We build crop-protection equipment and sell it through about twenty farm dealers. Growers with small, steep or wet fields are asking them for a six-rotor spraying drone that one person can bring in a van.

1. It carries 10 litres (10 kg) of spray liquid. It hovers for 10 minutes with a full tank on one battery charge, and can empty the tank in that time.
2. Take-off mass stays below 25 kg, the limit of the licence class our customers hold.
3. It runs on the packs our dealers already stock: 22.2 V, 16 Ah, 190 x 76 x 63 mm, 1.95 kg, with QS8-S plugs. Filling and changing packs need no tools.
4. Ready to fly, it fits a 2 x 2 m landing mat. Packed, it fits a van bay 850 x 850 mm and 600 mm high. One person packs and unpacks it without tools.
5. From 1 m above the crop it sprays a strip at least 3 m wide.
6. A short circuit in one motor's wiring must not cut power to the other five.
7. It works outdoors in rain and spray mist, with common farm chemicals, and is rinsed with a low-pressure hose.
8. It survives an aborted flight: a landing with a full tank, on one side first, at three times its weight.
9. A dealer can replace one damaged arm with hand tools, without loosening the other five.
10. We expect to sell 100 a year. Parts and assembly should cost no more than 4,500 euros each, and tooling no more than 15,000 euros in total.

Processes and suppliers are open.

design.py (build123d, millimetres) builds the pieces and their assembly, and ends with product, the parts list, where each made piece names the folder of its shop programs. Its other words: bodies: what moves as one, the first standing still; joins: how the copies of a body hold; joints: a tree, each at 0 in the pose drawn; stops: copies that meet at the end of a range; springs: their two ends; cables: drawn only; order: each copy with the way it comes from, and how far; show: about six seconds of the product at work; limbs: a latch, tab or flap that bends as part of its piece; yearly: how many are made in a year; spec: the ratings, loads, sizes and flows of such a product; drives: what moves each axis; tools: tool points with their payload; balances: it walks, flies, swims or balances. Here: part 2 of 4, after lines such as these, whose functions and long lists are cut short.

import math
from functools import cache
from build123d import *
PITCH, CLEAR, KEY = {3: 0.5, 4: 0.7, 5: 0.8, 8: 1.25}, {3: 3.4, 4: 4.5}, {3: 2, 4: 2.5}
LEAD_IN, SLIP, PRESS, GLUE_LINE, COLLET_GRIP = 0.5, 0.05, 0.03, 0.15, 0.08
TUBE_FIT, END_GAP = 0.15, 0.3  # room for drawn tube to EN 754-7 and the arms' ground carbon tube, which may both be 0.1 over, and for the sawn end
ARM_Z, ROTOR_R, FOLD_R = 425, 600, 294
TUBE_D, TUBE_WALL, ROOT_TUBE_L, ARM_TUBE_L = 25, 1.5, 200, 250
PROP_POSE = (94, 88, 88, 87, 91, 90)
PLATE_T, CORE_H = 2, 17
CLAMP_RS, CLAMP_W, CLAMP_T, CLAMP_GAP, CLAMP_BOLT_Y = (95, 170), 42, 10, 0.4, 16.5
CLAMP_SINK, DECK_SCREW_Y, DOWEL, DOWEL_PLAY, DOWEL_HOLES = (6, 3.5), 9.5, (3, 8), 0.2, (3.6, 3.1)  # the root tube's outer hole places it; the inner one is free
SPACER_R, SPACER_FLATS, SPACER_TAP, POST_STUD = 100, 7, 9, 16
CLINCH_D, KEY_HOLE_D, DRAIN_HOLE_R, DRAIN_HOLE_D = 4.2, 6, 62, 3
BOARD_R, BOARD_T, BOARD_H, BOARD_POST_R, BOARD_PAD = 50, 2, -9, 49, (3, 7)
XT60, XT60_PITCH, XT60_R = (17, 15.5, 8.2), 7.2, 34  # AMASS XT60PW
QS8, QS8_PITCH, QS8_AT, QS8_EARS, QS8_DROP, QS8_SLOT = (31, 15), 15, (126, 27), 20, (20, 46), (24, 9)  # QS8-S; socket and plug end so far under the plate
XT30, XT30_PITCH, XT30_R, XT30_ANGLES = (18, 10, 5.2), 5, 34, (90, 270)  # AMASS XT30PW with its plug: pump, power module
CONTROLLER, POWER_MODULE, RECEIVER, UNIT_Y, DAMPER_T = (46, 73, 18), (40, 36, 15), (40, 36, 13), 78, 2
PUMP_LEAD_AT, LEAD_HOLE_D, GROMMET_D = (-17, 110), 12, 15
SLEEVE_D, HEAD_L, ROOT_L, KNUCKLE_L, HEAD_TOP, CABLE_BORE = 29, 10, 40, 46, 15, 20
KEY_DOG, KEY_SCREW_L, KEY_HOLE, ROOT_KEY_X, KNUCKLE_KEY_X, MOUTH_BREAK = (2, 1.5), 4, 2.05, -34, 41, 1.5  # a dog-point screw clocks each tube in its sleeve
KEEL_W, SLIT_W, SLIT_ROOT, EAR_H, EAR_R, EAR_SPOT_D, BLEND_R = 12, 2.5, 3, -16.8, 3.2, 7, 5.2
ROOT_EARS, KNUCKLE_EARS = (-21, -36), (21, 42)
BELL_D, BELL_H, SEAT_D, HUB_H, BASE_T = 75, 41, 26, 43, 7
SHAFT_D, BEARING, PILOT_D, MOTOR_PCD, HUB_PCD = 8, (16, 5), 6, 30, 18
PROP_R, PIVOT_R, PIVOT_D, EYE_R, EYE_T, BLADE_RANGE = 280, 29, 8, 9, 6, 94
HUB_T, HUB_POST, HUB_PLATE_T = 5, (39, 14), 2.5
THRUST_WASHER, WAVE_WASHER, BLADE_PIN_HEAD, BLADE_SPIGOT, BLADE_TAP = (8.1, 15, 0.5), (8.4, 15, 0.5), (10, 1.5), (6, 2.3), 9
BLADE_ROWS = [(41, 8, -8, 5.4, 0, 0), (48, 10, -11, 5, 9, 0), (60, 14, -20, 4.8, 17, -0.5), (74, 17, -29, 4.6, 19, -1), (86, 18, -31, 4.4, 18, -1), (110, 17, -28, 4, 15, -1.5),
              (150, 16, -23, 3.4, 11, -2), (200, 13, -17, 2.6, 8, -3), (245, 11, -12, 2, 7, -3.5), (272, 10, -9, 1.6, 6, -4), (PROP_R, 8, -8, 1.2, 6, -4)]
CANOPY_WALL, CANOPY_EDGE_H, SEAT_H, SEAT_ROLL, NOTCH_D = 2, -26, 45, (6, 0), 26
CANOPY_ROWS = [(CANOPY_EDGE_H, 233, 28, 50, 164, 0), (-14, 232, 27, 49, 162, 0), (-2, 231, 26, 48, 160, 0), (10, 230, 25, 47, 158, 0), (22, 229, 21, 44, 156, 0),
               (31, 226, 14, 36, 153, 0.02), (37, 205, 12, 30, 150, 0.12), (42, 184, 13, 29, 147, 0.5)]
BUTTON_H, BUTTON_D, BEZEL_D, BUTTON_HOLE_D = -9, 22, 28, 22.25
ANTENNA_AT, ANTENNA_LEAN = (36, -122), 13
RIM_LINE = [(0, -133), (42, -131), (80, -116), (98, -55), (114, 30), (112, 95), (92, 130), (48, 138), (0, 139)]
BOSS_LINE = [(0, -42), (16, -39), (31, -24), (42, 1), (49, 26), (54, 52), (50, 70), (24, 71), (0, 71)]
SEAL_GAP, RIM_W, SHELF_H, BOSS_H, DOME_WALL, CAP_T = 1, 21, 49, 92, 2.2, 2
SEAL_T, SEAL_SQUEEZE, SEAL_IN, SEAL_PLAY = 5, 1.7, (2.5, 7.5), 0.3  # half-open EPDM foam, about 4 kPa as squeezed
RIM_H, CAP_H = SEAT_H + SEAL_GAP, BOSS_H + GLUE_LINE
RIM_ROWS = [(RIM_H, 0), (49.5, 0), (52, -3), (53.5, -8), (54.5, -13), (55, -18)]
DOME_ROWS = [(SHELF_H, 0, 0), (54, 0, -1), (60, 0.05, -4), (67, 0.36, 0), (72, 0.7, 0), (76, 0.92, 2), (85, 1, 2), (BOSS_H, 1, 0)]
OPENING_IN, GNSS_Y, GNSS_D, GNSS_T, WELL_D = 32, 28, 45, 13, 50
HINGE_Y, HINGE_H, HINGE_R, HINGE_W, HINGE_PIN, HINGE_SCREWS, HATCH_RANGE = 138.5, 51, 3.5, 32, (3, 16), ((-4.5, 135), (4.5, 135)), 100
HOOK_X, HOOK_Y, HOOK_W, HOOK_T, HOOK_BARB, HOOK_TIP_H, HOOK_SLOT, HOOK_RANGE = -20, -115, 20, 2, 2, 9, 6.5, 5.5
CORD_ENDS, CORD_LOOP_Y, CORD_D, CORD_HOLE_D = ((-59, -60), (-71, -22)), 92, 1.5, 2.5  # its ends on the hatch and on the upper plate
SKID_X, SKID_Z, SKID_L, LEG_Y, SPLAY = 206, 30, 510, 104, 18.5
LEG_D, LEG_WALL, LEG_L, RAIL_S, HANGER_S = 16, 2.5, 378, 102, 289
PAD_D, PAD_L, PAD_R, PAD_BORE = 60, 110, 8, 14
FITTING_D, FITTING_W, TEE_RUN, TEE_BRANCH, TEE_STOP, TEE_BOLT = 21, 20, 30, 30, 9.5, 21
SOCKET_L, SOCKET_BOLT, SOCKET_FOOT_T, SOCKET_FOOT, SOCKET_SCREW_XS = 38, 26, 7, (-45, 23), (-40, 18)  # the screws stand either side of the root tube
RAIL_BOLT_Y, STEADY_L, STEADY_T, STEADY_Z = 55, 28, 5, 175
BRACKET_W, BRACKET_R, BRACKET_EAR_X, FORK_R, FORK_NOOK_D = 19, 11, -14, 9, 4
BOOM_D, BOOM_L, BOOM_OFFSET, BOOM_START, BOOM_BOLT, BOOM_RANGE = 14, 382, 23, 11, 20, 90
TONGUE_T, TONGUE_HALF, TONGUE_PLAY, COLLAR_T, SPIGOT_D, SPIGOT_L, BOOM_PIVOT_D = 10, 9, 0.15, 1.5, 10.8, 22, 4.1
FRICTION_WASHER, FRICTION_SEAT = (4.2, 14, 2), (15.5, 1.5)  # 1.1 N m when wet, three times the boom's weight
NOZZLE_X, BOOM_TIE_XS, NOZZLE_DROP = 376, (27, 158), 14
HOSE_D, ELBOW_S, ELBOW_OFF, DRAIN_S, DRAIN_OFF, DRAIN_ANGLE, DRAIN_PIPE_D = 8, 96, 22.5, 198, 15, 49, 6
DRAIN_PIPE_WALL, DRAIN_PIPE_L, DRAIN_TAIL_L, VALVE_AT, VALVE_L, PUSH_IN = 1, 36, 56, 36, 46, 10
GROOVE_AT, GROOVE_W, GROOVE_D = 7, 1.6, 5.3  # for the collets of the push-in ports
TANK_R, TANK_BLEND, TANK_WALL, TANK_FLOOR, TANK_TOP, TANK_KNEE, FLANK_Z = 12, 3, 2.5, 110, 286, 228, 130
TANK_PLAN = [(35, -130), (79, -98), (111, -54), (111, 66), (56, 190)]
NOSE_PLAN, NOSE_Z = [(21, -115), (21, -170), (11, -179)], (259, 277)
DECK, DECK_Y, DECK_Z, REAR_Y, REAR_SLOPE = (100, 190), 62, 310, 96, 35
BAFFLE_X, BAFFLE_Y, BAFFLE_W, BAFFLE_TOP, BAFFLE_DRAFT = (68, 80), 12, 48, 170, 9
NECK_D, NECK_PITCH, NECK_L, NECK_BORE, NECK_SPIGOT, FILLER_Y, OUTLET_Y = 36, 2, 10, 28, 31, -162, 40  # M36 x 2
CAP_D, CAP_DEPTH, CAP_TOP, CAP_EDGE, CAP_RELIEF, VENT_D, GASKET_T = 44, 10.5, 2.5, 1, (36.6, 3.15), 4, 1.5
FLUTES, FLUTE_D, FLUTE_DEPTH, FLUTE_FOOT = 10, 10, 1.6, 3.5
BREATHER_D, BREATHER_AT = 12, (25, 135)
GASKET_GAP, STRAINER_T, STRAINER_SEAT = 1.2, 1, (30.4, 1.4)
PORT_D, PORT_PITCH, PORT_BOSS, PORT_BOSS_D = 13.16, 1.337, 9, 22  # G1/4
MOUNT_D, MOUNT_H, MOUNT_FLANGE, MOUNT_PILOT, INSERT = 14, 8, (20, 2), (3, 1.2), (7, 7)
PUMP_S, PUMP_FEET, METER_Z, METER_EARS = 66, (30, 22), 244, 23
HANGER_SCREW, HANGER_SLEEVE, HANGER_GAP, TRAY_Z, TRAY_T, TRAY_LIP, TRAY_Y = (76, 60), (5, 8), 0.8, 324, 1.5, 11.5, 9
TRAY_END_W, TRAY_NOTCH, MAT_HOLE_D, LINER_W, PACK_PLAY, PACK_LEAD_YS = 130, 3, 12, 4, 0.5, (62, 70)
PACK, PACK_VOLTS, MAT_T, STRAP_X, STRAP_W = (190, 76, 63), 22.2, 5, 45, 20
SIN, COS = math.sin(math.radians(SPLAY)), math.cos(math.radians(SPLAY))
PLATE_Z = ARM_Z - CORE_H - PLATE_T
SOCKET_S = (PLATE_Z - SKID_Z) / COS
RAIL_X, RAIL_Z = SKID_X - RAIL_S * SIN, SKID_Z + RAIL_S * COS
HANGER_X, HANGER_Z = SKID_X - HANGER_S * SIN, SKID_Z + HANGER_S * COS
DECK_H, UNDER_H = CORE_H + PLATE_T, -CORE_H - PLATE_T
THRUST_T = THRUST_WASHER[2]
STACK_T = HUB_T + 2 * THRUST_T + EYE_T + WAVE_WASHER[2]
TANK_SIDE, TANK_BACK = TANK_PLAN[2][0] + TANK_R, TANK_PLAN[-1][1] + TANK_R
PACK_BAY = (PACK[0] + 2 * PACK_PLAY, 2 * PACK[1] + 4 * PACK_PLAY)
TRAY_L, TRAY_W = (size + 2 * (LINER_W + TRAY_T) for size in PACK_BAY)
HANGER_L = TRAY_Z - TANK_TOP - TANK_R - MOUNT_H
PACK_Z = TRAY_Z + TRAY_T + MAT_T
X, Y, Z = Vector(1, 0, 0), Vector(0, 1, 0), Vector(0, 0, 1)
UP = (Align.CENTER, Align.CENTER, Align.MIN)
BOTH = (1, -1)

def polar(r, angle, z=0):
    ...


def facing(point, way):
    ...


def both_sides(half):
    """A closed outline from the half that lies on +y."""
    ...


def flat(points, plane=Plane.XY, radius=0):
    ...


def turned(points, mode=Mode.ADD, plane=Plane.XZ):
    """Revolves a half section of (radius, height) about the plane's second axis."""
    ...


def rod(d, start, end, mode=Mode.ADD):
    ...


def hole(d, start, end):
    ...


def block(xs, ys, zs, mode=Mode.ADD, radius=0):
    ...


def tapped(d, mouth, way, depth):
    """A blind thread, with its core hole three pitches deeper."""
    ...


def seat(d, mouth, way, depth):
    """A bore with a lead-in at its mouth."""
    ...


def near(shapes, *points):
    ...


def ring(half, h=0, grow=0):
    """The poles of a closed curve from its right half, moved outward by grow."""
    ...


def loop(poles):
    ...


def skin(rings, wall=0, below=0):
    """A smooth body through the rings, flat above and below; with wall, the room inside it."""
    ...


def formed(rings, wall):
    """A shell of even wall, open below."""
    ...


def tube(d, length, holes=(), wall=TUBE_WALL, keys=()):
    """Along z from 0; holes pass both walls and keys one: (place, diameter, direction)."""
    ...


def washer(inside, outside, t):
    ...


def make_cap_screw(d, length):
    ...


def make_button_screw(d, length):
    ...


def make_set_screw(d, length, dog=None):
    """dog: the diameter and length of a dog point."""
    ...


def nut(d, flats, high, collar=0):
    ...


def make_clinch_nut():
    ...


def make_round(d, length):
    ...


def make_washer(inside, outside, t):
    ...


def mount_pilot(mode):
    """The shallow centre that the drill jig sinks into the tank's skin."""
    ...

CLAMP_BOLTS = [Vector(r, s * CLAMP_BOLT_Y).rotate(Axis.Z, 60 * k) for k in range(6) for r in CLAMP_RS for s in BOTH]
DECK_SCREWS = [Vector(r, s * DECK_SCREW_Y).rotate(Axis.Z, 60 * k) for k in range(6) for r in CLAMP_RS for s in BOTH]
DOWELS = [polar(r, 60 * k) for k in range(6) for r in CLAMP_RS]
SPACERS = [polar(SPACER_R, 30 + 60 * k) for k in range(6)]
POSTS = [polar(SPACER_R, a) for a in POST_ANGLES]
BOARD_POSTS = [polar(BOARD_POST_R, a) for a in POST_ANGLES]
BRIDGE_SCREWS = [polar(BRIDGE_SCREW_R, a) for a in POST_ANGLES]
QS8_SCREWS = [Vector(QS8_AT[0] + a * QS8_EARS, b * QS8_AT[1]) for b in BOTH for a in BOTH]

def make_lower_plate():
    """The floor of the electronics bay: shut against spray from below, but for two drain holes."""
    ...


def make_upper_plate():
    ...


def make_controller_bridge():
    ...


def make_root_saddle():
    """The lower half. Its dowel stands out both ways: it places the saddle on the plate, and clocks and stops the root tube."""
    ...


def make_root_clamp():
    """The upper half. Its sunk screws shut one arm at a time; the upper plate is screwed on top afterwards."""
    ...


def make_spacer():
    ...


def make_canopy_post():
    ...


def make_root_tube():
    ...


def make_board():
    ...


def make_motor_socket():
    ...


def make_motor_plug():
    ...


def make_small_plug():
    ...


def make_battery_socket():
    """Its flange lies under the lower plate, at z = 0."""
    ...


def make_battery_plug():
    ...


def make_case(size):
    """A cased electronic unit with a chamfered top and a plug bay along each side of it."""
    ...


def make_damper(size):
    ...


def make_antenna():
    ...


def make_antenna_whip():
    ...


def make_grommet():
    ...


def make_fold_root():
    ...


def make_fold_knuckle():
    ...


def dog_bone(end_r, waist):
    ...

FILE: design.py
@cache
def make_hub_plate():
    with BuildPart() as p:
        extrude(dog_bone(EYE_R - 1, HUB_POST[1] - 2), HUB_PLATE_T, Z)
        for spots, d in (([(s * PIVOT_R, 0) for s in (-1, 0, 1)], BLADE_SPIGOT[0]), ([(s * HUB_PCD / 2, 0) for s in BOTH], CLEAR[3])):
            with Locations(*spots):
                Hole(d / 2)
    return p.part


@cache
def make_blade_pin():
    """Carries the blade in double shear: pressed into the hub from below, piloted in the hub plate, which its screw clamps solid on the shoulder. A wave washer sets the blade's friction."""
    (head, t), r, spigot, top, c = BLADE_PIN_HEAD, PIVOT_D / 2, (BLADE_SPIGOT[0] - SLIP) / 2, STACK_T + BLADE_SPIGOT[1], 0.3
    with BuildPart() as p:
        turned([(0, -t), (head / 2, -t), (head / 2, 0), (r, 0), (r, STACK_T - c), (r - c, STACK_T), (spigot, STACK_T), (spigot, top - c), (spigot - c, top), (0, top)])
        tapped(4, Z * top, -Z, BLADE_TAP)
    return p.part


@cache
def make_blade(hand):
    """About its pivot; hand 1 turns anticlockwise seen from above."""
    sections = []
    for r, lead, trail, t, pitch, rise in BLADE_ROWS:
        foil = min((r - BLADE_ROWS[0][0]) / 25, 1)
        slope, chord = math.tan(math.radians(pitch)), lead - trail
        shape = [(-0.02, 0.3, 0.2), (0.1, 0.55, 0.6), (0.45, 0.5, 0.8), (0.9, 0.55, 0.25), (1.02, 0.3, 0.03), (1.02, -0.3, -0.08), (0.9, -0.55, -0.03), (0.45, -0.5, -0.2), (0.1, -0.55, -0.45), (-0.02, -0.3, -0.2)]
        sections.append(loop([Vector(r - PIVOT_R, hand * (lead - u * chord), rise + (lead - u * chord) * slope + t * (a + (b - a) * foil)) for u, a, b in shape]))
    with BuildPart() as p:
        with BuildSketch() as eye:
            Circle(EYE_R)
            Polygon(*both_sides([(0, EYE_R), (11, EYE_R), (13, EYE_R - 1.5)]), align=None)
        extrude(amount=EYE_T / 2, both=True)
        add(Solid.make_loft(sections))
        hole(PIVOT_D + SLIP, -Z * EYE_T, Z * EYE_T)
    return p.part


# ---------------------------------------------------------------- canopy and hatch

BUTTON_LEAN = math.atan2(CANOPY_ROWS[0][4] - CANOPY_ROWS[1][4], CANOPY_ROWS[1][0] - CANOPY_ROWS[0][0])
BUTTON_WAY = Vector(0, -math.cos(BUTTON_LEAN), math.sin(BUTTON_LEAN))
BUTTON_AT = Vector(0, (BUTTON_H - CANOPY_EDGE_H) * math.tan(BUTTON_LEAN) - CANOPY_ROWS[0][4], BUTTON_H)
HINGE_SIDE = Plane((0, HINGE_Y, HINGE_H), Y, X)


@cache
def canopy_rings():
    """A star of six lobes that rolls over onto the seat of the hatch."""
    rim = loop(ring(RIM_LINE)).edge().positions([k / 1440 for k in range(1440)])
    rim_r = lambda p: max(rim, key=lambda q: q.dot(p) / q.length).length
    stars = []
    for h, tip, nose, root, valley, share in CANOPY_ROWS:
        end, corner, middle = Vector(tip, nose), Vector((valley - root / 2) / math.cos(math.pi / 6), root), polar(valley, 30)
        half = [Vector(tip, nose * 0.55), end, end + (corner - end) * 0.17, end + (corner - end) * 0.6, corner, (corner + middle) / 2]
        lobe = [Vector(tip, 0), *half, middle, *(Vector(p.X, -p.Y).rotate(Axis.Z, 60) for p in half[::-1])]
        stars.append([p.rotate(Axis.Z, 60 * k) for k in range(6) for p in lobe])
    rings = []
    for star, (h, *_, share) in zip(stars, CANOPY_ROWS):
        least = [rim_r(p) + SEAT_ROLL[0] + 1.3 * math.sqrt(SEAT_H - h) for p in star]
        rings.append([p.normalized() * (r + max(p.length - r, 0) * (1 - share)) + Z * h for p, r in zip(star, least)])
    return rings + [[p.normalized() * (rim_r(p) + grow) + Z * SEAT_H for p in stars[-1]] for grow in SEAT_ROLL]


def dome_rings():
    return [[a + (b - a) * share for a, b in zip(ring(RIM_LINE, h, swell - RIM_W), ring(BOSS_LINE, h, swell))] for h, share, swell in DOME_ROWS]


def rim_face(h, grow):
    return Face(loop(ring(RIM_LINE, h, grow)))


def hatch_opening():
    with BuildSketch() as s:
        add(rim_face(0, -OPENING_IN))
        with Locations((HOOK_X, HOOK_Y + 9)):
            RectangleRounded(HOOK_W + 8, 30, 4)
    return s.sketch


def seal_outline(grow):
    """A band along the rim that passes inside the hinge."""
    with BuildSketch() as s:
        add(rim_face(0, grow - SEAL_IN[0]))
        with BuildSketch(mode=Mode.SUBTRACT):
            add(rim_face(0, -grow - SEAL_IN[1]))
            with Locations((0, HINGE_Y)):
                RectangleRounded(HINGE_W + 22 + 2 * grow, 34 + 2 * grow, 7 + grow, mode=Mode.SUBTRACT)
        with Locations((0, HINGE_Y)):
            RectangleRounded(HINGE_W + 12 - 2 * grow, 24 - 2 * grow, 2 - grow, mode=Mode.SUBTRACT)
    return s.sketch


@cache
def make_canopy():
    with BuildPart() as p:
        add(formed(canopy_rings(), CANOPY_WALL))
        with BuildSketch(*[Plane(polar(CANOPY_ROWS[0][1] - 13, 60 * k, -20), Z, polar(1, 60 * k)) for k in range(6)]):
            SlotCenterToCenter(40, NOTCH_D)  # drops over the arm
        extrude(amount=20, mode=Mode.SUBTRACT)
        extrude(Pos(0, 0, SEAT_H - 5) * hatch_opening(), 10, Z, mode=Mode.SUBTRACT)
        with BuildSketch(Plane.XY.offset(SEAT_H)):
            with Locations(*POSTS, *HINGE_SCREWS):
                Circle(CLEAR[3] / 2)
        extrude(amount=3, both=True, mode=Mode.SUBTRACT)
        hole(BUTTON_HOLE_D, BUTTON_AT + BUTTON_WAY * 5, BUTTON_AT - BUTTON_WAY * 5)
    return p.part


@cache
def make_hatch_dome():
    with BuildPart() as p:
        add(formed(dome_rings(), DOME_WALL))
        hole(WELL_D, (0, GNSS_Y, BOSS_H - 4), (0, GNSS_Y, BOSS_H + 1))
    return p.part


@cache
def make_hatch_rim():
    half, tail, (eye_x, eye_y) = HINGE_W / 2 + 0.3, HATCH_RANGE - 90, CORD_ENDS[0]
    front, back, barb = HOOK_Y + 0.3, HOOK_Y + 0.3 + HOOK_T, HOOK_Y - HOOK_BARB
    hook = [(front - 1, RIM_H), (front, RIM_H - 1), (front, CORE_H), (barb, CORE_H), (barb, CORE_H - 1), (back + 0.3, HOOK_TIP_H), (back + 1.5, HOOK_TIP_H),
            (back, CORE_H - 1), (back, RIM_H - 1), (back + 1, RIM_H)]
    with BuildPart() as p:
        add(skin([ring(RIM_LINE, h, grow) for h, grow in RIM_ROWS]))
        extrude(rim_face(SHELF_H - GLUE_LINE, 0.4 - RIM_W), 10, Z, mode=Mode.SUBTRACT)
        extrude(rim_face(RIM_H - 1, -RIM_W - 5), 10, Z, mode=Mode.SUBTRACT)
        block((-half - 4, half + 4), (HINGE_Y - 10, HINGE_Y + 5), (RIM_H - 1, 60), Mode.SUBTRACT)
        extrude(Pos(0, 0, SEAT_H - SEAL_SQUEEZE) * seal_outline(SEAL_PLAY), SEAL_T, Z, mode=Mode.SUBTRACT)
        for s in BOTH:
            rod(2 * HINGE_R, (s * half, HINGE_Y, HINGE_H), (s * (half + 11), HINGE_Y, HINGE_H))
            extrude(flat([(0, 0), polar(5.6, tail), polar(5.6, tail + 22), polar(3, tail + 70)], HINGE_SIDE.offset(s * half)), 3.5, X * s)  # stops the open hatch
        hole(HINGE_PIN[0] + 0.1, (-46, HINGE_Y, HINGE_H), (46, HINGE_Y, HINGE_H))
        with BuildSketch(Plane.XY.offset(RIM_H)):
            with Locations(*POSTS):
                Circle(4.5)
        extrude(amount=1.2, both=True, mode=Mode.SUBTRACT)
        extrude(flat(hook, Plane.YZ.offset(HOOK_X)), HOOK_W / 2, both=True)  # snaps under the upper plate; a finger from under the canopy presses it back
        block((eye_x - 24, eye_x + 4), (eye_y - 10, eye_y + 10), (RIM_H, SHELF_H - GLUE_LINE), radius=4)
        hole(CORD_HOLE_D, (eye_x, eye_y, RIM_H), (eye_x, eye_y, SHELF_H))
    return p.part


@cache
def make_hinge_block():
    half, foot = HINGE_W / 2, SEAT_H - HINGE_H
    with BuildPart() as p:
        with BuildSketch(HINGE_SIDE):
            Polygon((-7, foot), (1.5, foot), (1.5, 0), (0, HINGE_R), (-6, HINGE_R), (-7, HINGE_R - 1), align=None)
            Circle(HINGE_R)
        extrude(amount=half, both=True)
        block((-half - 3.8, half + 3.8), (HINGE_Y - 7, HINGE_Y), (SEAT_H, HINGE_H - HINGE_R - 0.3))
        for s in BOTH:
            hole(HINGE_PIN[0] + 0.2, (s * half, HINGE_Y, HINGE_H), (s * (half - 8), HINGE_Y, HINGE_H))
        for x, y in HINGE_SCREWS:
            hole(2.3, (x, y, SEAT_H), (x, y, SEAT_H + 8.2))
    return p.part


@cache
def make_hatch_seal():
    with BuildPart() as p:
        extrude(seal_outline(0), SEAL_T, Z)
    return p.part


@cache
def make_antenna_cap():
    with BuildPart() as p:
        extrude(Face(loop(ring(BOSS_LINE, 0, -2.5))), CAP_T, Z)
        rod(WELL_D - 0.6, (0, GNSS_Y, 0), (0, GNSS_Y, -8))
        seat(GNSS_D + 0.4, (0, GNSS_Y, -8), Z, 8)
    return p.part


@cache
def make_gnss():
    with BuildPart() as p:
        Cylinder(GNSS_D / 2, GNSS_T, align=UP)
        fillet(p.edges().filter_by(GeomType.CIRCLE), 2)
    return p.part


@cache
def make_button():
    r = BUTTON_D / 2
    with BuildPart() as p:
        turned([(0, 2.6), (r - 2.2, 2.2), (r - 2, 1.2), (r - 1.2, 1.2), (r - 1.2, 2.4), (r + 1.5, 2.4), (BEZEL_D / 2, 1), (BEZEL_D / 2, 0), (r, 0), (r, -14), (8, -14), (8, -24), (0, -24)])
    return p.part


@cache
def make_thin_nut(d, flats, high):
    return nut(d, flats, high)


# ---------------------------------------------------------------- undercarriage

BORE_D = LEG_D + 0.2


def cross_bolt(at, way):
    """Two flat seats and a hole for a bolt through a fitting and its tube."""
    at = Vector(at)
    rod(9, at - way * FITTING_W / 2, at + way * FITTING_W / 2)
    for s in BOTH:
        hole(9, at + way * s * FITTING_W / 2, at + way * s * FITTING_W)
    hole(CLEAR[3], at - way * FITTING_W, at + way * FITTING_W)


def through(d, start, end):
    way = Vector(end) - Vector(start)
    seat(d, start, way.normalized(), way.length)
    seat(d, end, -way.normalized(), 1)


RAIL_L = 2 * (LEG_Y - TEE_STOP)
LEG_HOLES = [(s - TEE_STOP, CLEAR[3], way) for s, way in ((TEE_BOLT, X), (RAIL_S, X), (HANGER_S, Y), (SOCKET_S - SOCKET_BOLT, Y))]
RAIL_HOLES = [(RAIL_L / 2 + s * y, CLEAR[3], way) for s in BOTH for y, way in ((LEG_Y - TEE_BOLT, Vector(COS, -SIN, 0)), (RAIL_BOLT_Y, Y))]  # alike at both ends, for either side
SKID_HOLES = [(SKID_L / 2 + s * LEG_Y, CLEAR[3], X) for s in BOTH]
BOOM_HOLES = [(BOOM_BOLT - BOOM_START, CLEAR[3], Y), (NOZZLE_X - BOOM_START, CLEAR[4], X)]


@cache
def make_leg():
    return tube(LEG_D, LEG_L, LEG_HOLES, LEG_WALL)


@cache
def make_rail():
    return tube(LEG_D, RAIL_L, RAIL_HOLES)


@cache
def make_skid():
    return tube(LEG_D, SKID_L, SKID_HOLES)


@cache
def make_boom():
    return tube(BOOM_D, BOOM_L, BOOM_HOLES)


@cache
def make_skid_pad():
    with BuildPart() as p:
        Cylinder(PAD_D / 2, PAD_L, align=UP)
        fillet(p.edges().filter_by(GeomType.CIRCLE), PAD_R)
        Hole(PAD_BORE / 2)
    return p.part


@cache
def make_tube_plug(d):
    r = d / 2 - TUBE_WALL + 0.2
    with BuildPart() as p:
        turned([(0, 2), (d / 2 - 1, 2), (d / 2, 1), (d / 2, 0), (r, 0), (r, -7), (r - 1, -8), (r - 2, -8), (r - 2, 0), (0, 0)])
    return p.part


@cache
def make_tee():
    with BuildPart() as p:
        rod(FITTING_D, -Y * TEE_RUN / 2, Y * TEE_RUN / 2)
        rod(FITTING_D - 0.4, (0, 0, 0), Z * TEE_BRANCH)
        for z in (0, TEE_BOLT):
            cross_bolt(Z * z, X)
        through(BORE_D, -Y * TEE_RUN / 2, Y * TEE_RUN / 2)
        seat(BORE_D, Z * TEE_BRANCH, -Z, TEE_BRANCH - TEE_STOP)
    return p.part


SOCKET_DEPTH = SOCKET_L - SOCKET_S + TEE_STOP + LEG_L
SOCKET_TOP = Plane((0, 0, 0), Vector(COS, 0, -SIN), Vector(SIN, 0, COS))


@cache
def make_leg_socket():
    """Along the leg, from where that meets the lower plate."""
    along, down, r = SOCKET_TOP.x_dir, -SOCKET_TOP.z_dir * SOCKET_FOOT_T, FITTING_W / 2
    heel, toe = (along * x for x in SOCKET_FOOT)
    corners = [toe, toe + down, down + along * ((r - down.X) / COS), Vector(r, 0, -SOCKET_L), Vector(-r, 0, -SOCKET_L), down + along * ((-r - down.X) / COS), heel + down, heel]
    with BuildPart() as p:
        with BuildSketch(Plane.XZ) as side:
            Polygon(*[(c.X, c.Z) for c in corners[::-1]], align=None)
            fillet(near(side.vertices(), *[(c.X, c.Z) for c in (corners[2], corners[5])]), 3.2)
        extrude(amount=r, both=True)
        seat(LEG_D + TUBE_FIT, -Z * SOCKET_L, Z, SOCKET_DEPTH)
        hole(CLEAR[3], (0, -FITTING_W, -SOCKET_BOLT), (0, FITTING_W, -SOCKET_BOLT))
        for x in SOCKET_SCREW_XS:
            hole(4, along * x, along * x + down * 2)
    return p.part


@cache
def make_tank_hanger(hand):
    """About the middle of its collar; hand 1 reaches toward +y."""
    leg, low = Vector(-SIN, 0, COS), TANK_TOP + TANK_R + HANGER_GAP - HANGER_Z
    x, y = HANGER_SCREW[0] - HANGER_X, LEG_Y - HANGER_SCREW[1]
    with BuildPart() as p:
        arm = [(-4, -7), (-21, -9), (-28, 2), (x - 8, 17), (x - 8, y + 9), (x + 8, y + 9), (x + 8, 24), (-16, 10), (-4, 7)]
        extrude(flat([(a, hand * b) for a, b in arm], Plane.XY.offset(low), 2), 22, Z)
        block((x - 8, x + 8), (hand * 20, hand * (y + 9)), (low, TRAY_Z - HANGER_Z), radius=2)
        block((x - 9, x + 9), (hand * (y - MOUNT_FLANGE[0] / 2 - 1), hand * (y + 10)), (low, TRAY_Z - HANGER_L - HANGER_Z), Mode.SUBTRACT)  # passes over the tank's mount
        rod(FITTING_D + 2, -leg * 6, leg * 18)
        cross_bolt((0, 0, 0), Y)
        through(BORE_D, -leg * 6, leg * 18)
        hole(BORE_D, -leg * 20, leg * 30)
        with Locations((x, hand * y)):
            Hole(HANGER_SLEEVE[1] / 2 + GLUE_LINE)
    return p.part


@cache
def make_hanger_sleeve():
    """Takes the screw's preload off the printed hanger."""
    return washer(*HANGER_SLEEVE, HANGER_L)


@cache
def make_tank_steady():
    """About the rail's axis."""
    wall, half, high, t = TANK_SIDE + MOUNT_H - RAIL_X, STEADY_L / 2, STEADY_Z - RAIL_Z, STEADY_T
    with BuildPart() as p:
        with BuildSketch(Plane.XZ) as side:
            Polygon((0, 3), (0, 9.5), (wall + t, 9.5), (wall + t, high + 8), (wall, high + 8), (wall, 3), align=None)
            fillet(near(side.vertices(), (wall + t, 9.5), (wall, 3)), 4)
            Circle(FITTING_D / 2)
        extrude(amount=half, both=True)
        cross_bolt((0, 0, 0), Z)
        through(BORE_D, -Y * half, Y * half)
        hole(CLEAR[4], (wall, 0, high), (wall + t, 0, high))
    return p.part


FORK_HALF, FORK_BACK = TONGUE_T / 2 + TONGUE_PLAY, BOOM_OFFSET - TONGUE_HALF
FORK_NOOKS = [(FORK_BACK + 0.3 * FORK_NOOK_D, s * (FORK_HALF - 0.3 * FORK_NOOK_D)) for s in BOTH]


@cache
def make_boom_bracket():
    """About the rail's axis; the walls under and behind the tongue stop the boom.
    Its pinch screw is set to 0.5 N m: the clamp then holds twenty times the boom's weight, and slips under a knock before anything bends."""
    half, r, nose, tail, ear = BRACKET_W / 2, BRACKET_R, BOOM_OFFSET + FORK_R, BRACKET_EAR_X - 4.5, KEEL_W / 2
    with BuildPart() as p:
        with BuildSketch(Plane.XZ) as side:
            Circle(r)
            Polygon((0, -r), (nose, -r), (nose, FORK_R), (FORK_BACK - 1, FORK_R), (0, r), align=None)
            Polygon(*both_sides([(0, ear), (tail, ear)]), align=None)
            fillet(near(side.vertices(), (nose, FORK_R)), FORK_R)
            fillet(near(side.vertices(), (2 - r, ear), (2 - r, -ear)), 3.2)
            fillet(near(side.vertices(), (nose, -r), (tail, ear), (tail, -ear)), 1.5)
        extrude(amount=half, both=True)
        block((FORK_BACK, nose), (-FORK_HALF, FORK_HALF), (-TONGUE_HALF, r), Mode.SUBTRACT)
        with Locations(*FORK_NOOKS):
            Hole(FORK_NOOK_D / 2)
        through(LEG_D + TUBE_FIT, -Y * half, Y * half)
        block((tail, 0), (-half, half), (-SLIT_W / 2, SLIT_W / 2), Mode.SUBTRACT)
        hole(CLEAR[3], X * BRACKET_EAR_X, (BRACKET_EAR_X, 0, ear))
        hole(3, X * BRACKET_EAR_X, (BRACKET_EAR_X, 0, -ear))
        hole(BOOM_PIVOT_D, (BOOM_OFFSET, -half, 0), (BOOM_OFFSET, half, 0))
    return p.part


@cache
def make_boom_knuckle():
    """About the boom's pivot."""
    eye, neck, r = TONGUE_HALF - 0.4, BOOM_START - COLLAR_T, SPIGOT_D / 2
    with BuildSketch() as collar:
        RectangleRounded(2 * TONGUE_HALF, BOOM_D, (BOOM_D - TONGUE_T) / 2)
    with BuildPart() as p:
        with BuildSketch():
            Polygon(*both_sides([(0, eye), (2, TONGUE_HALF), (BOOM_START, TONGUE_HALF)]), align=None)
            Circle(eye)
        extrude(amount=TONGUE_T / 2, both=True)
        extrude(Plane.YZ.offset(neck) * collar.sketch, BOOM_START - neck, X)
        turned([(0, BOOM_START), (r, BOOM_START), (r, BOOM_START + SPIGOT_L - 0.3), (r - 0.3, BOOM_START + SPIGOT_L), (0, BOOM_START + SPIGOT_L)], plane=Plane((0, 0, 0), Y, -Z))
        for s in BOTH:
            hole(FRICTION_SEAT[0], Z * s * TONGUE_T / 2, Z * s * (TONGUE_T / 2 - FRICTION_SEAT[1]))
        for x, d in ((0, BOOM_PIVOT_D), (BOOM_BOLT, CLEAR[3])):
            with Locations((x, 0)):
                Hole(d / 2)
    return p.part


@cache
def make_tie(d, other, apart):
    """A cable tie round a tube at the origin and a hose or fitting on -x."""
    with BuildPart() as p:
        for grow, mode in ((1, Mode.ADD), (0, Mode.SUBTRACT)):
            a, b = d / 2 + grow, other / 2 + grow
            c = (b - a) / apart
            n = math.sqrt(1 - c * c)
            with BuildSketch():
                Circle(a)
                with Locations((-apart, 0)):
                    Circle(b)
                Polygon(*both_sides([(a * c, a * n), (b * c - apart, b * n)]), align=None)
            extrude(amount=1.75, both=True, mode=mode)
        block((-apart - other / 2 - 4, -apart - other / 2 - 0.5), (-2.2, 2.2), (-2.2, 2.2))
    return p.part


# ---------------------------------------------------------------- tank and spray circuit

REAR = Plane(Vector(0, REAR_Y, TANK_FLOOR), -X, Vector(0, math.sin(math.radians(REAR_SLOPE)), -math.cos(math.radians(REAR_SLOPE)))).offset(TANK_R)
PUMP_AT = Location(REAR) * Pos(0, PUMP_S, MOUNT_H)
METER_AT = Location(Plane((0, TANK_BACK + MOUNT_H, METER_Z), -X, Y))
FILLER_AT, OUTLET_AT = Pos(0, FILLER_Y, NOSE_Z[1] + TANK_R + NECK_L), Pos(0, OUTLET_Y, TANK_FLOOR - TANK_R - NECK_L) * Rot(180, 0, 0)
NECKS = [at * Pos(0, 0, -NECK_L) for at in (FILLER_AT, OUTLET_AT)]
BREATHER = Pos(*BREATHER_AT, DECK_Z + TANK_R)
PUMP_BOLTS = [(a * PUMP_FEET[0], b * PUMP_FEET[1]) for a in BOTH for b in BOTH]
HANGER_BOLTS = [(a * HANGER_SCREW[0], b * HANGER_SCREW[1]) for a in BOTH for b in BOTH]
MOUNTS = [*[Pos(x, y, TANK_TOP + TANK_R + MOUNT_H) for x, y in HANGER_BOLTS], *[facing((s * (TANK_SIDE + MOUNT_H), RAIL_BOLT_Y, STEADY_Z), X * s) for s in BOTH],
          *[PUMP_AT * Pos(x, y) for x, y in PUMP_BOLTS], *[METER_AT * Pos(s * METER_EARS, 0) for s in BOTH]]


def mirrored(half):
    return [*half, *((-x, y) for x, y in half[::-1])]


@cache
def tank_corners():
    with BuildPart() as p:
        extrude(flat(mirrored(TANK_PLAN), Plane.XY.offset(TANK_FLOOR)), TANK_TOP - TANK_FLOOR, Z)
        front = [(-x, y) for x, y in TANK_PLAN[2::-1]] + TANK_PLAN[:3]
        for a, b in zip(front, front[1:]):  # the bow falls away at 45 degrees
            split(bisect_by=Plane((*a, TANK_KNEE), z_dir=(Vector(b) - Vector(a)).cross(Y - Z)))
        for s in BOTH:
            split(bisect_by=Plane((s * TANK_PLAN[2][0], 0, FLANK_Z), z_dir=(-s * (FLANK_Z - TANK_FLOOR), 0, TANK_PLAN[2][0] - TANK_PLAN[0][0])))
        split(bisect_by=REAR.offset(-TANK_R), keep=Keep.BOTTOM)
        split(bisect_by=Plane((0, TANK_PLAN[1][1], TANK_TOP), z_dir=(0, 2, -5)))
    return [tuple(v) for v in p.vertices()]


def tank_lumps(wall):
    """Hull, nose and deck, so far inside the tank's skin."""
    chin = [(x, y, TANK_KNEE - 6) for x, y in mirrored([NOSE_PLAN[0], (NOSE_PLAN[0][0], TANK_PLAN[0][1] + 4)])]
    nose = ConvexPolyhedron(chin + [(x, y, z) for x, y in mirrored(NOSE_PLAN) for z in NOSE_Z])
    return [offset(core, TANK_R - wall) for core in (ConvexPolyhedron(tank_corners()), nose, Pos(0, DECK_Y, DECK_Z - 20) * Box(*DECK, 40))]


def baffle(side, wall):
    """A hollow baffle that rises from the floor, wide enough for the oven's air to reach its top."""
    with BuildPart() as p:
        with BuildSketch(Plane.XY.offset(TANK_FLOOR - TANK_R)):
            with Locations((side * sum(BAFFLE_X) / 2, BAFFLE_Y)):
                SlotCenterToCenter(BAFFLE_X[1] - BAFFLE_X[0], BAFFLE_W + 2 * wall)
        extrude(amount=BAFFLE_TOP + wall - TANK_FLOOR + TANK_R, taper=BAFFLE_DRAFT)
        fillet(p.edges().group_by(Axis.Z)[-1], 10 + wall)
    return p.part


@cache
def tank_body(wall):
    """The tank's outside, or with wall the room inside it."""
    (hull, *lumps), baffles = tank_lumps(wall), [baffle(s, wall) for s in BOTH]
    with BuildPart() as p:
        add(hull)
        for lump in lumps:
            add(lump)
            fillet(p.edges(Select.NEW), TANK_BLEND + wall)
        for hollow in baffles:
            add(hollow, mode=Mode.SUBTRACT)
            fillet(p.edges(Select.NEW), 2 * TANK_BLEND - wall)
    return p.part


@cache
def make_tank():
    """All that is screwed to it goes into welded-on mounts, so no fixing passes through the wetted wall."""
    outside, room = tank_body(0), tank_body(TANK_WALL)
    with BuildPart() as centre:
        mount_pilot(Mode.ADD)
    with BuildPart() as p:
        add(outside)
        add(room, mode=Mode.SUBTRACT)
        add([at * centre.part for at in MOUNTS], mode=Mode.SUBTRACT)
        for at, d in [*((at, NECK_SPIGOT) for at in NECKS), (BREATHER, BREATHER_D)]:
            hole(d, at.position, (at * Pos(0, 0, -6)).position)
    return p.part


@cache
def make_tank_neck():
    """Spin-welded into the tank; its shoulder lies at z = 0. The strainer hangs in a recess, so the gasket seals on the neck itself."""
    r, bore, spigot, recess, ledge = NECK_D / 2, NECK_BORE / 2, (NECK_SPIGOT - 0.1) / 2, STRAINER_SEAT[0] / 2, NECK_L - STRAINER_SEAT[1]
    with BuildPart() as p:
        turned([(bore, -TANK_WALL), (spigot, -TANK_WALL), (spigot, 0), (r, 0), (r, NECK_L - CAP_EDGE), (r - CAP_EDGE, NECK_L), (recess, NECK_L), (recess, ledge), (bore, ledge)])
    return p.part


FLUTE_R = CAP_D / 2 - FLUTE_DEPTH + FLUTE_D / 2

@cache
def make_tank_cap(port):
    """The inside of its top lies at z = 0. The filler cap has a hole for the vent valve, the outlet cap a port."""
    r, relief, width, boss = CAP_D / 2, CAP_RELIEF[0] / 2, CAP_RELIEF[1], PORT_BOSS_D / 2
    crown = [(boss, CAP_TOP), (boss, PORT_BOSS), (PORT_D / 2, PORT_BOSS), (PORT_D / 2, 0)] if port else [(VENT_D / 2, CAP_TOP), (VENT_D / 2, 0)]
    with BuildPart() as p:
        turned([(relief, 0), (relief, -width), (NECK_D / 2, -width), (NECK_D / 2, -CAP_DEPTH), (r - LEAD_IN, -CAP_DEPTH), (r, LEAD_IN - CAP_DEPTH), (r, CAP_TOP - CAP_EDGE), (r - CAP_EDGE, CAP_TOP), *crown])
        with BuildSketch(Plane.XY.offset(FLUTE_FOOT - CAP_DEPTH)):
            with PolarLocations(FLUTE_R, FLUTES):
                Circle(FLUTE_D / 2)  # a grip for wet gloves
        extrude(amount=CAP_DEPTH + CAP_TOP, mode=Mode.SUBTRACT)
    return p.part


@cache
def make_vent_valve():
    r = VENT_D / 2
    with BuildPart() as p:
        turned([(1, CAP_TOP + 0.6), (r + 1.5, CAP_TOP + 0.6), (r + 1.5, CAP_TOP), (r, CAP_TOP), (r, 0), (r + 0.4, 0), (r - 0.4, -3), (0.5, -6), (0, -6), (0, -5), (1, -2)])
    return p.part


@cache
def make_breather():
    """In the top of the air space: its membrane lets air out as the tank warms, and holds back splashes."""
    r = BREATHER_D / 2
    with BuildPart() as p:
        turned([(0, 5), (r + 1.5, 5), (r + 2.5, 4), (r + 2.5, 0), (r, 0), (r, -TANK_WALL), (r + 0.4, -TANK_WALL), (r - 0.6, -7), (r - 2, -7), (r - 2, 2), (0, 2)])
    return p.part


@cache
def make_mesh_thimble(d, rim, length):
    """A bought strainer on a flange at z = 0."""
    r = d / 2
    with BuildPart() as p:
        turned([(0, -length), (r, -length), (r, 0), (rim / 2, 0), (rim / 2, STRAINER_T), (r - 1, STRAINER_T), (r - 1, 1 - length), (0, 1 - length)])
        with BuildSketch(Plane.XY.offset(2 - length)):
            with PolarLocations(r, 4):
                Rectangle(r, r)
        extrude(amount=length - 4, mode=Mode.SUBTRACT)
    return p.part


@cache
def make_strainer():
    r, rim, deep = NECK_BORE / 2 - 0.4, STRAINER_SEAT[0] / 2 - 0.3, 34
    with BuildPart() as p:
        turned([(0, -deep), (r - 1, -deep), (r, 0), (rim, 0), (rim, STRAINER_T), (r - 1.4, STRAINER_T), (r - 2.4, 1.4 - deep), (0, 1.4 - deep)])
        with BuildSketch(Plane.XY.offset(3 - deep)):
            with PolarLocations(r - 1, 24):
                Rectangle(6, 0.8)
        extrude(amount=deep - 14, mode=Mode.SUBTRACT)
    return p.part


def port(start, end, d=13):
    """A push-in hose port with its release ring."""
    way = (Vector(end) - Vector(start)).normalized()
    rod(d, start, Vector(end) - way * 3)
    rod(d - 3, start, end)
    rod(d - 1, Vector(end) - way * 1.5, end)


def passage(start, end):
    way = (Vector(end) - Vector(start)).normalized()
    hole(4.5, start, end)
    hole(HOSE_D, Vector(end) - way * PUSH_IN, end)


def pipe_passage(start, end, depth):
    """A push-in port for the steel pipe: the teeth of its collet stand in the pipe's groove."""
    way, d = (end - start).normalized(), DRAIN_PIPE_D - COLLET_GRIP
    floor = end - way * depth
    hole(4.5, start, end)
    hole(GROOVE_D + SLIP, floor, end)
    hole(d, floor, floor + way * (GROOVE_AT - GROOVE_W / 2 + 0.2))
    hole(d, floor + way * (GROOVE_AT + GROOVE_W / 2 - 0.2), end)


OUTLET_PORT, ELBOW_PORTS = Vector(24, 0, 13), (Z * 32, Y * 22)
PUMP_PORTS, METER_PORTS, TEE_PORT = [Vector(s * 42, -36, 26) for s in BOTH], (Vector(0, -30, 14), Vector(0, 28, 14)), 22
DRAIN_WAY, DRAIN_PORTS = Vector(-math.sin(math.radians(DRAIN_ANGLE)), 0, -math.cos(math.radians(DRAIN_ANGLE))), (Z * 20, -Z * 26)
NOZZLE_PORT, STUD_L, STUD_TOP, STUD_FLOOR = Vector(-51, 0, -NOZZLE_DROP), 35, 19, -17.5
CLIP_EYE, CLIP_T = Vector(13, 0, 5), 1
SUCTION_STRAINER, TIP_STRAINER, TIP_SEAT = (NECK_BORE - 2, STRAINER_SEAT[0] - 0.4, 40), (7, 10.9, 18), 38


@cache
def make_outlet_elbow():
    corner = Z * OUTLET_PORT.Z
    with BuildPart() as p:
        rod(PORT_D, -Z * 8, (0, 0, 0))
        with BuildSketch():
            RegularPolygon(8.5, 6, major_radius=False)
        extrude(amount=5)
        rod(14, (0, 0, 0), corner + Z * 7)
        port(corner, OUTLET_PORT)
        hole(7, -Z * 8, corner + Z * 3)
        passage(corner, OUTLET_PORT)
    return p.part


@cache
def make_hose_elbow():
    with BuildPart() as p:
        Sphere(6.5)
        for end in ELBOW_PORTS:
            port((0, 0, 0), end, 12)
        for end in ELBOW_PORTS:
            passage(-end.normalized() * 2, end)
    return p.part


@cache
def make_hose_tee():
    with BuildPart() as p:
        for s in BOTH:
            port((0, 0, 0), X * s * TEE_PORT)
        rod(HOSE_D + COLLET_GRIP, (0, 0, 0), -Y * (PUSH_IN + 9))
        for s in BOTH:
            passage((0, 0, 0), X * s * TEE_PORT)
        hole(4, (0, 0, 0), -Y * (PUSH_IN + 9))
    return p.part


@cache
def make_drain_tee():
    with BuildPart() as p:
        for end in DRAIN_PORTS:
            port((0, 0, 0), end, 14)
        port((0, 0, 0), DRAIN_WAY * 22, 12)
        for end in DRAIN_PORTS:
            passage((0, 0, 0), end)
        pipe_passage(Vector(), DRAIN_WAY * 22, 12)
    return p.part


@cache
def make_drain_pipe(length, ends):
    """With a groove near one end, or near both."""
    with BuildPart() as p:
        add(tube(DRAIN_PIPE_D, length, wall=DRAIN_PIPE_WALL))
        for z in (GROOVE_AT, length - GROOVE_AT)[:ends]:
            turned([(r, z + s * GROOVE_W / 2) for r, s in ((GROOVE_D / 2, -1), (DRAIN_PIPE_D, -1), (DRAIN_PIPE_D, 1), (GROOVE_D / 2, 1))], Mode.SUBTRACT)
    return p.part


@cache
def make_drain_valve():
    with BuildPart() as p:
        turned([(0, 0), (5, 0), (5.5, 3), (7, 8), (9.5, 14), (9.5, 30), (6, 35), (5.5, VALVE_L), (0, VALVE_L)])
        rod(14, Z * 22, Z * 22 - X * 11)
        hole(8, Z * 22, Z * 22 - X * 11)
        hole(10, Z * 22 + X * 4, Z * 22 - X * 4)
        for end in (0, VALVE_L):
            pipe_passage(Z * 22, Z * end, PUSH_IN)
    return p.part


@cache
def make_drain_handle():
    with BuildPart() as p:
        rod(7.96, Z * 22, Z * 22 - X * 12)
        rod(9.96, Z * 22 + X * 4, Z * 22 - X * 4)
        rod(13, Z * 22 - X * 11, Z * 22 - X * 14)
        block((-19, -13), (-9, 9), (20, 24))
        hole(4.5, -Y * 6 + Z * 22, Y * 6 + Z * 22)
    return p.part


@cache
def make_pump():
    with BuildPart() as p:
        block((-PUMP_FEET[0] - 7, PUMP_FEET[0] + 7), (-PUMP_FEET[1] - 7, PUMP_FEET[1] + 7), (0, 3), radius=6)
        block((-24, 24), (-54, -8), (3, 50), radius=6)
        rod(16, (0, -54, 36), (0, -62, 36))  # the bypass valve, from the pressure side back to the inlet
        rod(48, (0, -10, 26.5), (0, 52, 26.5))
        hole(40, (0, 2, 26.5), (0, 49, 26.5))
        hole(8, (0, -16, 26.5), (0, 52, 26.5))
        for end in PUMP_PORTS:
            port((0, end.Y, end.Z), end)
        for end in PUMP_PORTS:
            passage((0, end.Y, end.Z), end)
        with Locations(*PUMP_BOLTS):
            Hole(CLEAR[4] / 2)
    return p.part


@cache
def make_pump_rotor():
    with BuildPart() as p:
        rod(7.95, (0, -15.9, 26.5), (0, 50.9, 26.5))
        rod(39, (0, 14, 26.5), (0, 44, 26.5))
    return p.part


@cache
def make_flow_meter():
    with BuildPart() as p:
        block((-METER_EARS - 6, METER_EARS + 6), (-7, 7), (0, 3), radius=5)
        rod(34, (0, 0, 0), Z * 24)
        for end in METER_PORTS:
            port(Z * end.Z, end)
        for end in METER_PORTS:
            passage(Z * end.Z, end)
        with Locations((METER_EARS, 0), (-METER_EARS, 0)):
            Hole(CLEAR[4] / 2)
    return p.part


@cache
def make_lead_clip():
    """About its screw."""
    with BuildPart() as p:
        block((-5, CLIP_EYE.X), (-5, 5), (0, CLIP_T))
        rod(9.6, CLIP_EYE - Y * 5, CLIP_EYE + Y * 5)
        hole(7.6, CLIP_EYE - Y * 5, CLIP_EYE + Y * 5)
        Hole(CLEAR[4] / 2)
    return p.part


@cache
def make_nozzle():
    """About its stud on the boom's axis."""
    z, jet = -NOZZLE_DROP, Vector(-17, 0, 0)
    with BuildPart() as p:
        block((-36, 12), (-7, 7), (z - 7, -BOOM_D / 2), radius=2)
        chamfer(p.edges().group_by(Axis.Z)[0], 1.5)
        rod(24, jet + Z * (z - 5), jet + Z * (z - 17))
        rod(17, jet + Z * z, jet + Z * (z - 38))
        rod(14, jet + Z * (z - 22), (-36, 0, z - 22))
        rod(19, (-32, 0, z - 22), (-46, 0, z - 22))  # anti-drip valve
        rod(23, jet + Z * (z - 33), jet + Z * (z - 44))
        block((jet.X - 3, jet.X + 3), (-16, 16), (z - 43, z - 35))
        hole(4, (0, 0, 0), Z * STUD_FLOOR)
        hole(4.5, (-36, 0, z), jet + Z * z)
        hole(4.5, jet + Z * (z + 2), jet + Z * (z - 44))
        hole(8, (-36, 0, z), (-30, 0, z))
        hole(TIP_STRAINER[0] + 2, jet + Z * (z - TIP_SEAT + TIP_STRAINER[2] + 3), jet + Z * (z - 44))
        hole(11, jet + Z * (z - TIP_SEAT + STRAINER_T), jet + Z * (z - 44))
    return p.part


@cache
def make_nozzle_union():
    z = -NOZZLE_DROP
    with BuildPart() as p:
        port((-36, 0, z), NOZZLE_PORT, 12)
        rod(8, (-36, 0, z), (-30, 0, z))
        passage((-30, 0, z), NOZZLE_PORT)
    return p.part


@cache
def make_nozzle_tip():
    with BuildPart() as p:
        turned([(2, 0), (5.5, 0), (5.5, -6), (4, -11), (0.4, -11), (0.4, -9), (2, -7)])
        block((-6, 6), (-0.6, 0.6), (-11, -9.8), Mode.SUBTRACT)
    return p.part


# ---------------------------------------------------------------- batteries

TRAY_WINDOW = (96, 84)


def tray_section(plane, width, length):
    w, t = width / 2, TRAY_T
    with BuildSketch(plane) as s:
        Polygon((-w, TRAY_LIP), (-w, 0), (w, 0), (w, TRAY_LIP), (w - t, TRAY_LIP), (w - t, t), (t - w, t), (t - w, TRAY_LIP), align=None)
        fillet(near(s.vertices(), (-w, 0), (w, 0)), 2 * t)
        fillet(near(s.vertices(), (t - w, t), (w - t, t)), t)
    extrude(s.sketch, length / 2, both=True)


TRAY_SIDE_L, TRAY_SCREWS = TRAY_L - 4 * TRAY_T - 2 * TRAY_NOTCH, [(x, y - TRAY_Y) for x, y in HANGER_BOLTS]


@cache
def make_battery_tray():
    """A lip on each of its four sides: the packs are lifted in over the end lip, and the straps keep them down behind it."""
    with BuildPart() as p:
        tray_section(Plane.YZ, TRAY_W, TRAY_SIDE_L)
        tray_section(Plane.XZ, TRAY_L, TRAY_END_W)
        block((-TRAY_WINDOW[0] / 2, TRAY_WINDOW[0] / 2), (-TRAY_WINDOW[1] / 2, TRAY_WINDOW[1] / 2), (0, TRAY_T), Mode.SUBTRACT, 12)
        with Locations(*TRAY_SCREWS):
            Hole(CLEAR[4] / 2)
    return p.part


@cache
def make_battery_mat():
    with BuildPart() as p:
        with BuildSketch():
            RectangleRounded(TRAY_L - 4 * TRAY_T, TRAY_W - 4 * TRAY_T, 6)
            RectangleRounded(*TRAY_WINDOW, 12, mode=Mode.SUBTRACT)
            with Locations(*TRAY_SCREWS):
                Circle(MAT_HOLE_D / 2, mode=Mode.SUBTRACT)  # the screws' heads lie free, 2.8 under the packs
        extrude(amount=MAT_T)
    return p.part


@cache
def make_battery_liner():
    """Lies on the mat, between the packs and the tray's lips."""
    with BuildPart() as p:
        with BuildSketch():
            RectangleRounded(TRAY_L - 2 * TRAY_T, TRAY_W - 2 * TRAY_T, LINER_W + 3)
            RectangleRounded(*PACK_BAY, 3, mode=Mode.SUBTRACT)
        extrude(amount=MAT_T)
    return p.part


@cache
def make_battery():
    with BuildPart() as p:
        Box(*PACK, align=UP)
        fillet(p.edges(), 4)
    return p.part


@cache
def make_strap():
    w, top, side = TRAY_W / 2, PACK_Z + PACK[2] - TRAY_Z, PACK[1] + PACK_PLAY
    with BuildPart() as p:
        with BuildSketch(Plane.YZ) as s:
            Polygon((-w, 0), (w, 0), (w, TRAY_LIP), (side, top), (-side, top), (-w, TRAY_LIP), align=None)
            fillet([v for v in s.vertices() if abs(v.Y - TRAY_LIP) > 1], 2.9)
            inside = s.sketch_local
            offset(amount=1.2)
            add(inside, mode=Mode.SUBTRACT)
        extrude(amount=STRAP_W / 2, both=True)
    return p.part


# ---------------------------------------------------------------- places

def each(frames, *places):
    return [frame * place for frame in frames for place in places]


def spots(points, z, flip=False):
    return [Pos(Vector(p) + Z * z) * Rot(180 * flip, 0, 0) for p in points]


def heads(frames):
    """Frames have their z along a cross bolt, and their origin in its middle."""
    return each(frames, Pos(0, 0, FITTING_W / 2))


def tails(frames):
    return each(frames, Pos(0, 0, -FITTING_W / 2) * Rot(180, 0, 0))


FLIP, ALONG_X, ALONG_Y, FROM_FRONT = Rot(180, 0, 0), Rot(0, 90, 0), Rot(-90, 0, 0), Rot(90, 0, 0)
CORE = Pos(0, 0, ARM_Z)
ARMS = [CORE * Rot(0, 0, 60 * k) for k in range(6)]
FOLDS, PODS = each(ARMS, Pos(FOLD_R, 0, 0)), each(ARMS, Pos(ROTOR_R, 0, 0))
ROTORS = [pod * Rot(0, 0, angle) for pod, angle in zip(PODS, PROP_POSE)]
PIVOTS = each(ROTORS, *[Rot(0, 0, a) * Pos(PIVOT_R, 0, HUB_H) for a in (0, 180)])
BLADES = each(PIVOTS, Pos(0, 0, HUB_T + THRUST_T + EYE_T / 2))
FRONT_ARMS = (4, 5)
SIDES = [Location(), Rot(0, 0, 180)]
SKIDS = each(SIDES, Pos(SKID_X, 0, SKID_Z) * Rot(0, -SPLAY, 0))
LEGS = each(SKIDS, Pos(0, LEG_Y, 0), Pos(0, -LEG_Y, 0))
FRONT_LEGS = [LEGS[1], LEGS[2]]
TEES = [place for leg, s in zip(LEGS, BOTH * 2) for place in (leg, leg * Pos(0, 0, RAIL_S) * Rot(90 * s, 0, 0))]
HANGERS = each(SIDES, *[Pos(HANGER_X, s * LEG_Y, HANGER_Z) for s in BOTH])
BRACKETS = [Pos(s * RAIL_X, -RAIL_BOLT_Y, RAIL_Z) * side for s, side in zip(BOTH, SIDES)]
STEADIES = [Pos(s * RAIL_X, RAIL_BOLT_Y, RAIL_Z) * side for s, side in zip(BOTH, SIDES)]
BOOMS = [Pos(s * (RAIL_X + BOOM_OFFSET), -RAIL_BOLT_Y, RAIL_Z) * side for s, side in zip(BOTH, SIDES)]
BOOM_HINGES = [boom * Rot(90 * s, 0, 0) for boom, s in zip(BOOMS, BOTH)]
NOZZLES = each(BOOMS, Pos(NOZZLE_X, 0, 0))
LEG_BOLTS = [place for k, (leg, s) in enumerate(zip(LEGS, BOTH * 2)) for place in (
    *each(TEES[2 * k:2 * k + 2], ALONG_X, Pos(0, 0, TEE_BOLT) * ALONG_X), leg * Pos(0, 0, HANGER_S) * Rot(90 * s, 0, 0), leg * Pos(0, 0, SOCKET_S - SOCKET_BOLT) * Rot(90 * s, 0, 0))]
RAIL_BOLTS = [Pos(s * RAIL_X, RAIL_BOLT_Y, RAIL_Z) for s in BOTH]
ELBOWS = [FRONT_LEGS[0] * Pos(-ELBOW_OFF, 0, ELBOW_S), FRONT_LEGS[1] * Pos(-ELBOW_OFF, 0, ELBOW_S) * Rot(0, 0, 180)]
DRAIN = FRONT_LEGS[1] * Pos(-DRAIN_OFF, 0, DRAIN_S)
DRAIN_LINE = DRAIN * Rot(0, DRAIN_ANGLE + 180, 0)
VALVE = DRAIN_LINE * Pos(0, 0, VALVE_AT) * Rot(0, 0, 180)
OUTLET_ELBOW = OUTLET_AT * Pos(0, 0, GASKET_GAP + PORT_BOSS) * Rot(0, 0, -35)
LEAD_CLIP = MOUNTS[10] * Pos(0, 0, 3)
TANK_SCREWS = [at * Pos(0, 0, grip) for at, grip in zip(MOUNTS[6:], (3, 3, 3, 3, 3 + CLIP_T, 3))]
TIPS = each(NOZZLES, Pos(-17, 0, -NOZZLE_DROP - TIP_SEAT))
HOSE_TEE = METER_AT * Pos(METER_PORTS[1] + Y * 9)
BUTTON = CORE * facing(BUTTON_AT, BUTTON_WAY)
BATTERY_SOCKETS = [Pos(QS8_AT[0], s * QS8_AT[1], PLATE_Z) * side for s, side in zip(BOTH, SIDES)]  # the inner poles, plus of one and minus of the other, feed the board
UNITS = [CORE * Pos(0, 0, DECK_H + PLATE_T), *(CORE * Pos(0, y, DECK_H) for y in (-UNIT_Y, UNIT_Y))]
XT60_H, XT30_H = (BOARD_H + BOARD_T + plug[2] / 2 for plug in (XT60, XT30))
HOSE_OFF = (BOOM_D + HOSE_D) / 2 + 0.1

if __name__ == "__main__":
    assembly = Compound(children=[
        CORE * Pos(0, 0, UNDER_H) * make_lower_plate(),  # Lower plate-1
        CORE * Pos(0, 0, CORE_H) * make_upper_plate(),  # Upper plate-1
        *[p * make_root_saddle() for p in each(ARMS, *[Pos(r, 0, 0) * FLIP for r in CLAMP_RS])],  # Root saddle
        *[p * make_round(*DOWEL) for p in spots(DOWELS, PLATE_Z)],  # Saddle dowel
        *[p * make_root_clamp() for p in each(ARMS, *[Pos(r, 0, 0) for r in CLAMP_RS])],  # Root clamp
        *[p * make_cap_screw(3, 35) for p in spots(CLAMP_BOLTS, ARM_Z + CORE_H - CLAMP_SINK[1])],  # Clamp screw, thread lock
        *[p * make_button_screw(3, 8) for p in spots(DECK_SCREWS, ARM_Z + DECK_H)],  # Upper plate screw, thread lock
        *[p * make_clinch_nut() for p in spots(CLAMP_BOLTS, PLATE_Z, True) + spots(BRIDGE_SCREWS, ARM_Z + CORE_H, True)],  # Clinch nut
        *[p * make_spacer() for p in spots(SPACERS, ARM_Z - CORE_H)],  # Spacer
        *[p * make_button_screw(3, 8) for p in spots(SPACERS, PLATE_Z, True) + spots(SPACERS[1::3], ARM_Z + DECK_H)],  # Spacer screw
        *[p * make_canopy_post() for p in spots(POSTS, ARM_Z + DECK_H)],  # Canopy post
        *[p * make_set_screw(3, POST_STUD) for p in spots(POSTS, ARM_Z + DECK_H + (POST_STUD - PLATE_T) / 2)],  # Post stud, thread lock
        *[p * make_washer(3, CLINCH_D, BOARD_H - UNDER_H) for p in spots(BOARD_POSTS, PLATE_Z)],  # Board standoff
        CORE * Pos(0, 0, BOARD_H) * make_board(),  # Distribution board-1
        *[p * make_button_screw(3, 8) for p in spots(BOARD_POSTS, ARM_Z + BOARD_H + BOARD_T)],  # Board screw
        *[p * make_motor_socket() for p in each(ARMS, Pos(XT60_R, 0, XT60_H))],  # Motor socket
        *[p * make_motor_plug() for p in each(ARMS, Pos(XT60_R, 0, XT60_H))],  # Motor plug
        *[CORE * Rot(0, 0, a) * Pos(XT30_R, 0, XT30_H) * make_small_plug() for a in XT30_ANGLES],  # Auxiliary plug
        *[p * make_battery_socket() for p in BATTERY_SOCKETS],  # Battery socket
        *[p * make_button_screw(3, 6) for p in spots(QS8_SCREWS, PLATE_Z + PLATE_T)],  # Battery socket screw
        *[p * make_battery_plug() for p in BATTERY_SOCKETS],  # Battery plug
        CORE * Pos(0, 0, DECK_H) * make_controller_bridge(),  # Controller bridge-1
        *[p * make_button_screw(3, 6) for p in spots(BRIDGE_SCREWS, ARM_Z + DECK_H + PLATE_T)],  # Bridge screw
        UNITS[0] * make_damper(CONTROLLER),  # Controller damper-1
        *[p * make_damper(RECEIVER) for p in UNITS[1:]],  # Unit damper
        UNITS[0] * Pos(0, 0, DAMPER_T) * make_case(CONTROLLER),  # Flight controller-1
        UNITS[1] * Pos(0, 0, DAMPER_T) * make_case(POWER_MODULE),  # Power module-1
        UNITS[2] * Pos(0, 0, DAMPER_T) * make_case(RECEIVER),  # Receiver-1
        Pos(*ANTENNA_AT, PLATE_Z) * make_antenna(),  # Antenna-1
        Pos(*ANTENNA_AT, PLATE_Z) * make_antenna_whip(),  # Antenna whip-1
        Pos(*ANTENNA_AT, PLATE_Z + PLATE_T) * make_thin_nut(6, 10, 3),  # Antenna nut-1
        *[p * make_grommet() for p in spots([PUMP_LEAD_AT], PLATE_Z) + spots([PUMP_LEAD_AT, ANTENNA_AT], ARM_Z + CORE_H)],  # Grommet

        *[p * make_root_tube() for p in each(FOLDS, Pos(-HEAD_L - ROOT_TUBE_L, 0, 0) * ALONG_X)],  # Root tube
        *[p * make_fold_root() for p in FOLDS],  # Fold root
        *[p * make_fold_knuckle() for p in FOLDS],  # Fold knuckle
        *[p * make_button_screw(3, 12) for p in each(FOLDS, *[Pos(x, -KEEL_W / 2, EAR_H) * FROM_FRONT for x in ROOT_EARS + KNUCKLE_EARS]) + each(BRACKETS, Pos(BRACKET_EAR_X, 0, KEEL_W / 2))],  # Pinch screw, thread lock
        *[p * make_set_screw(3, KEY_SCREW_L, KEY_DOG) for p in each(FOLDS, *[Pos(x, 0, TUBE_D / 2 + KEY_SCREW_L - KEY_DOG[1]) for x in (ROOT_KEY_X, KNUCKLE_KEY_X)])],  # Key screw, thread lock
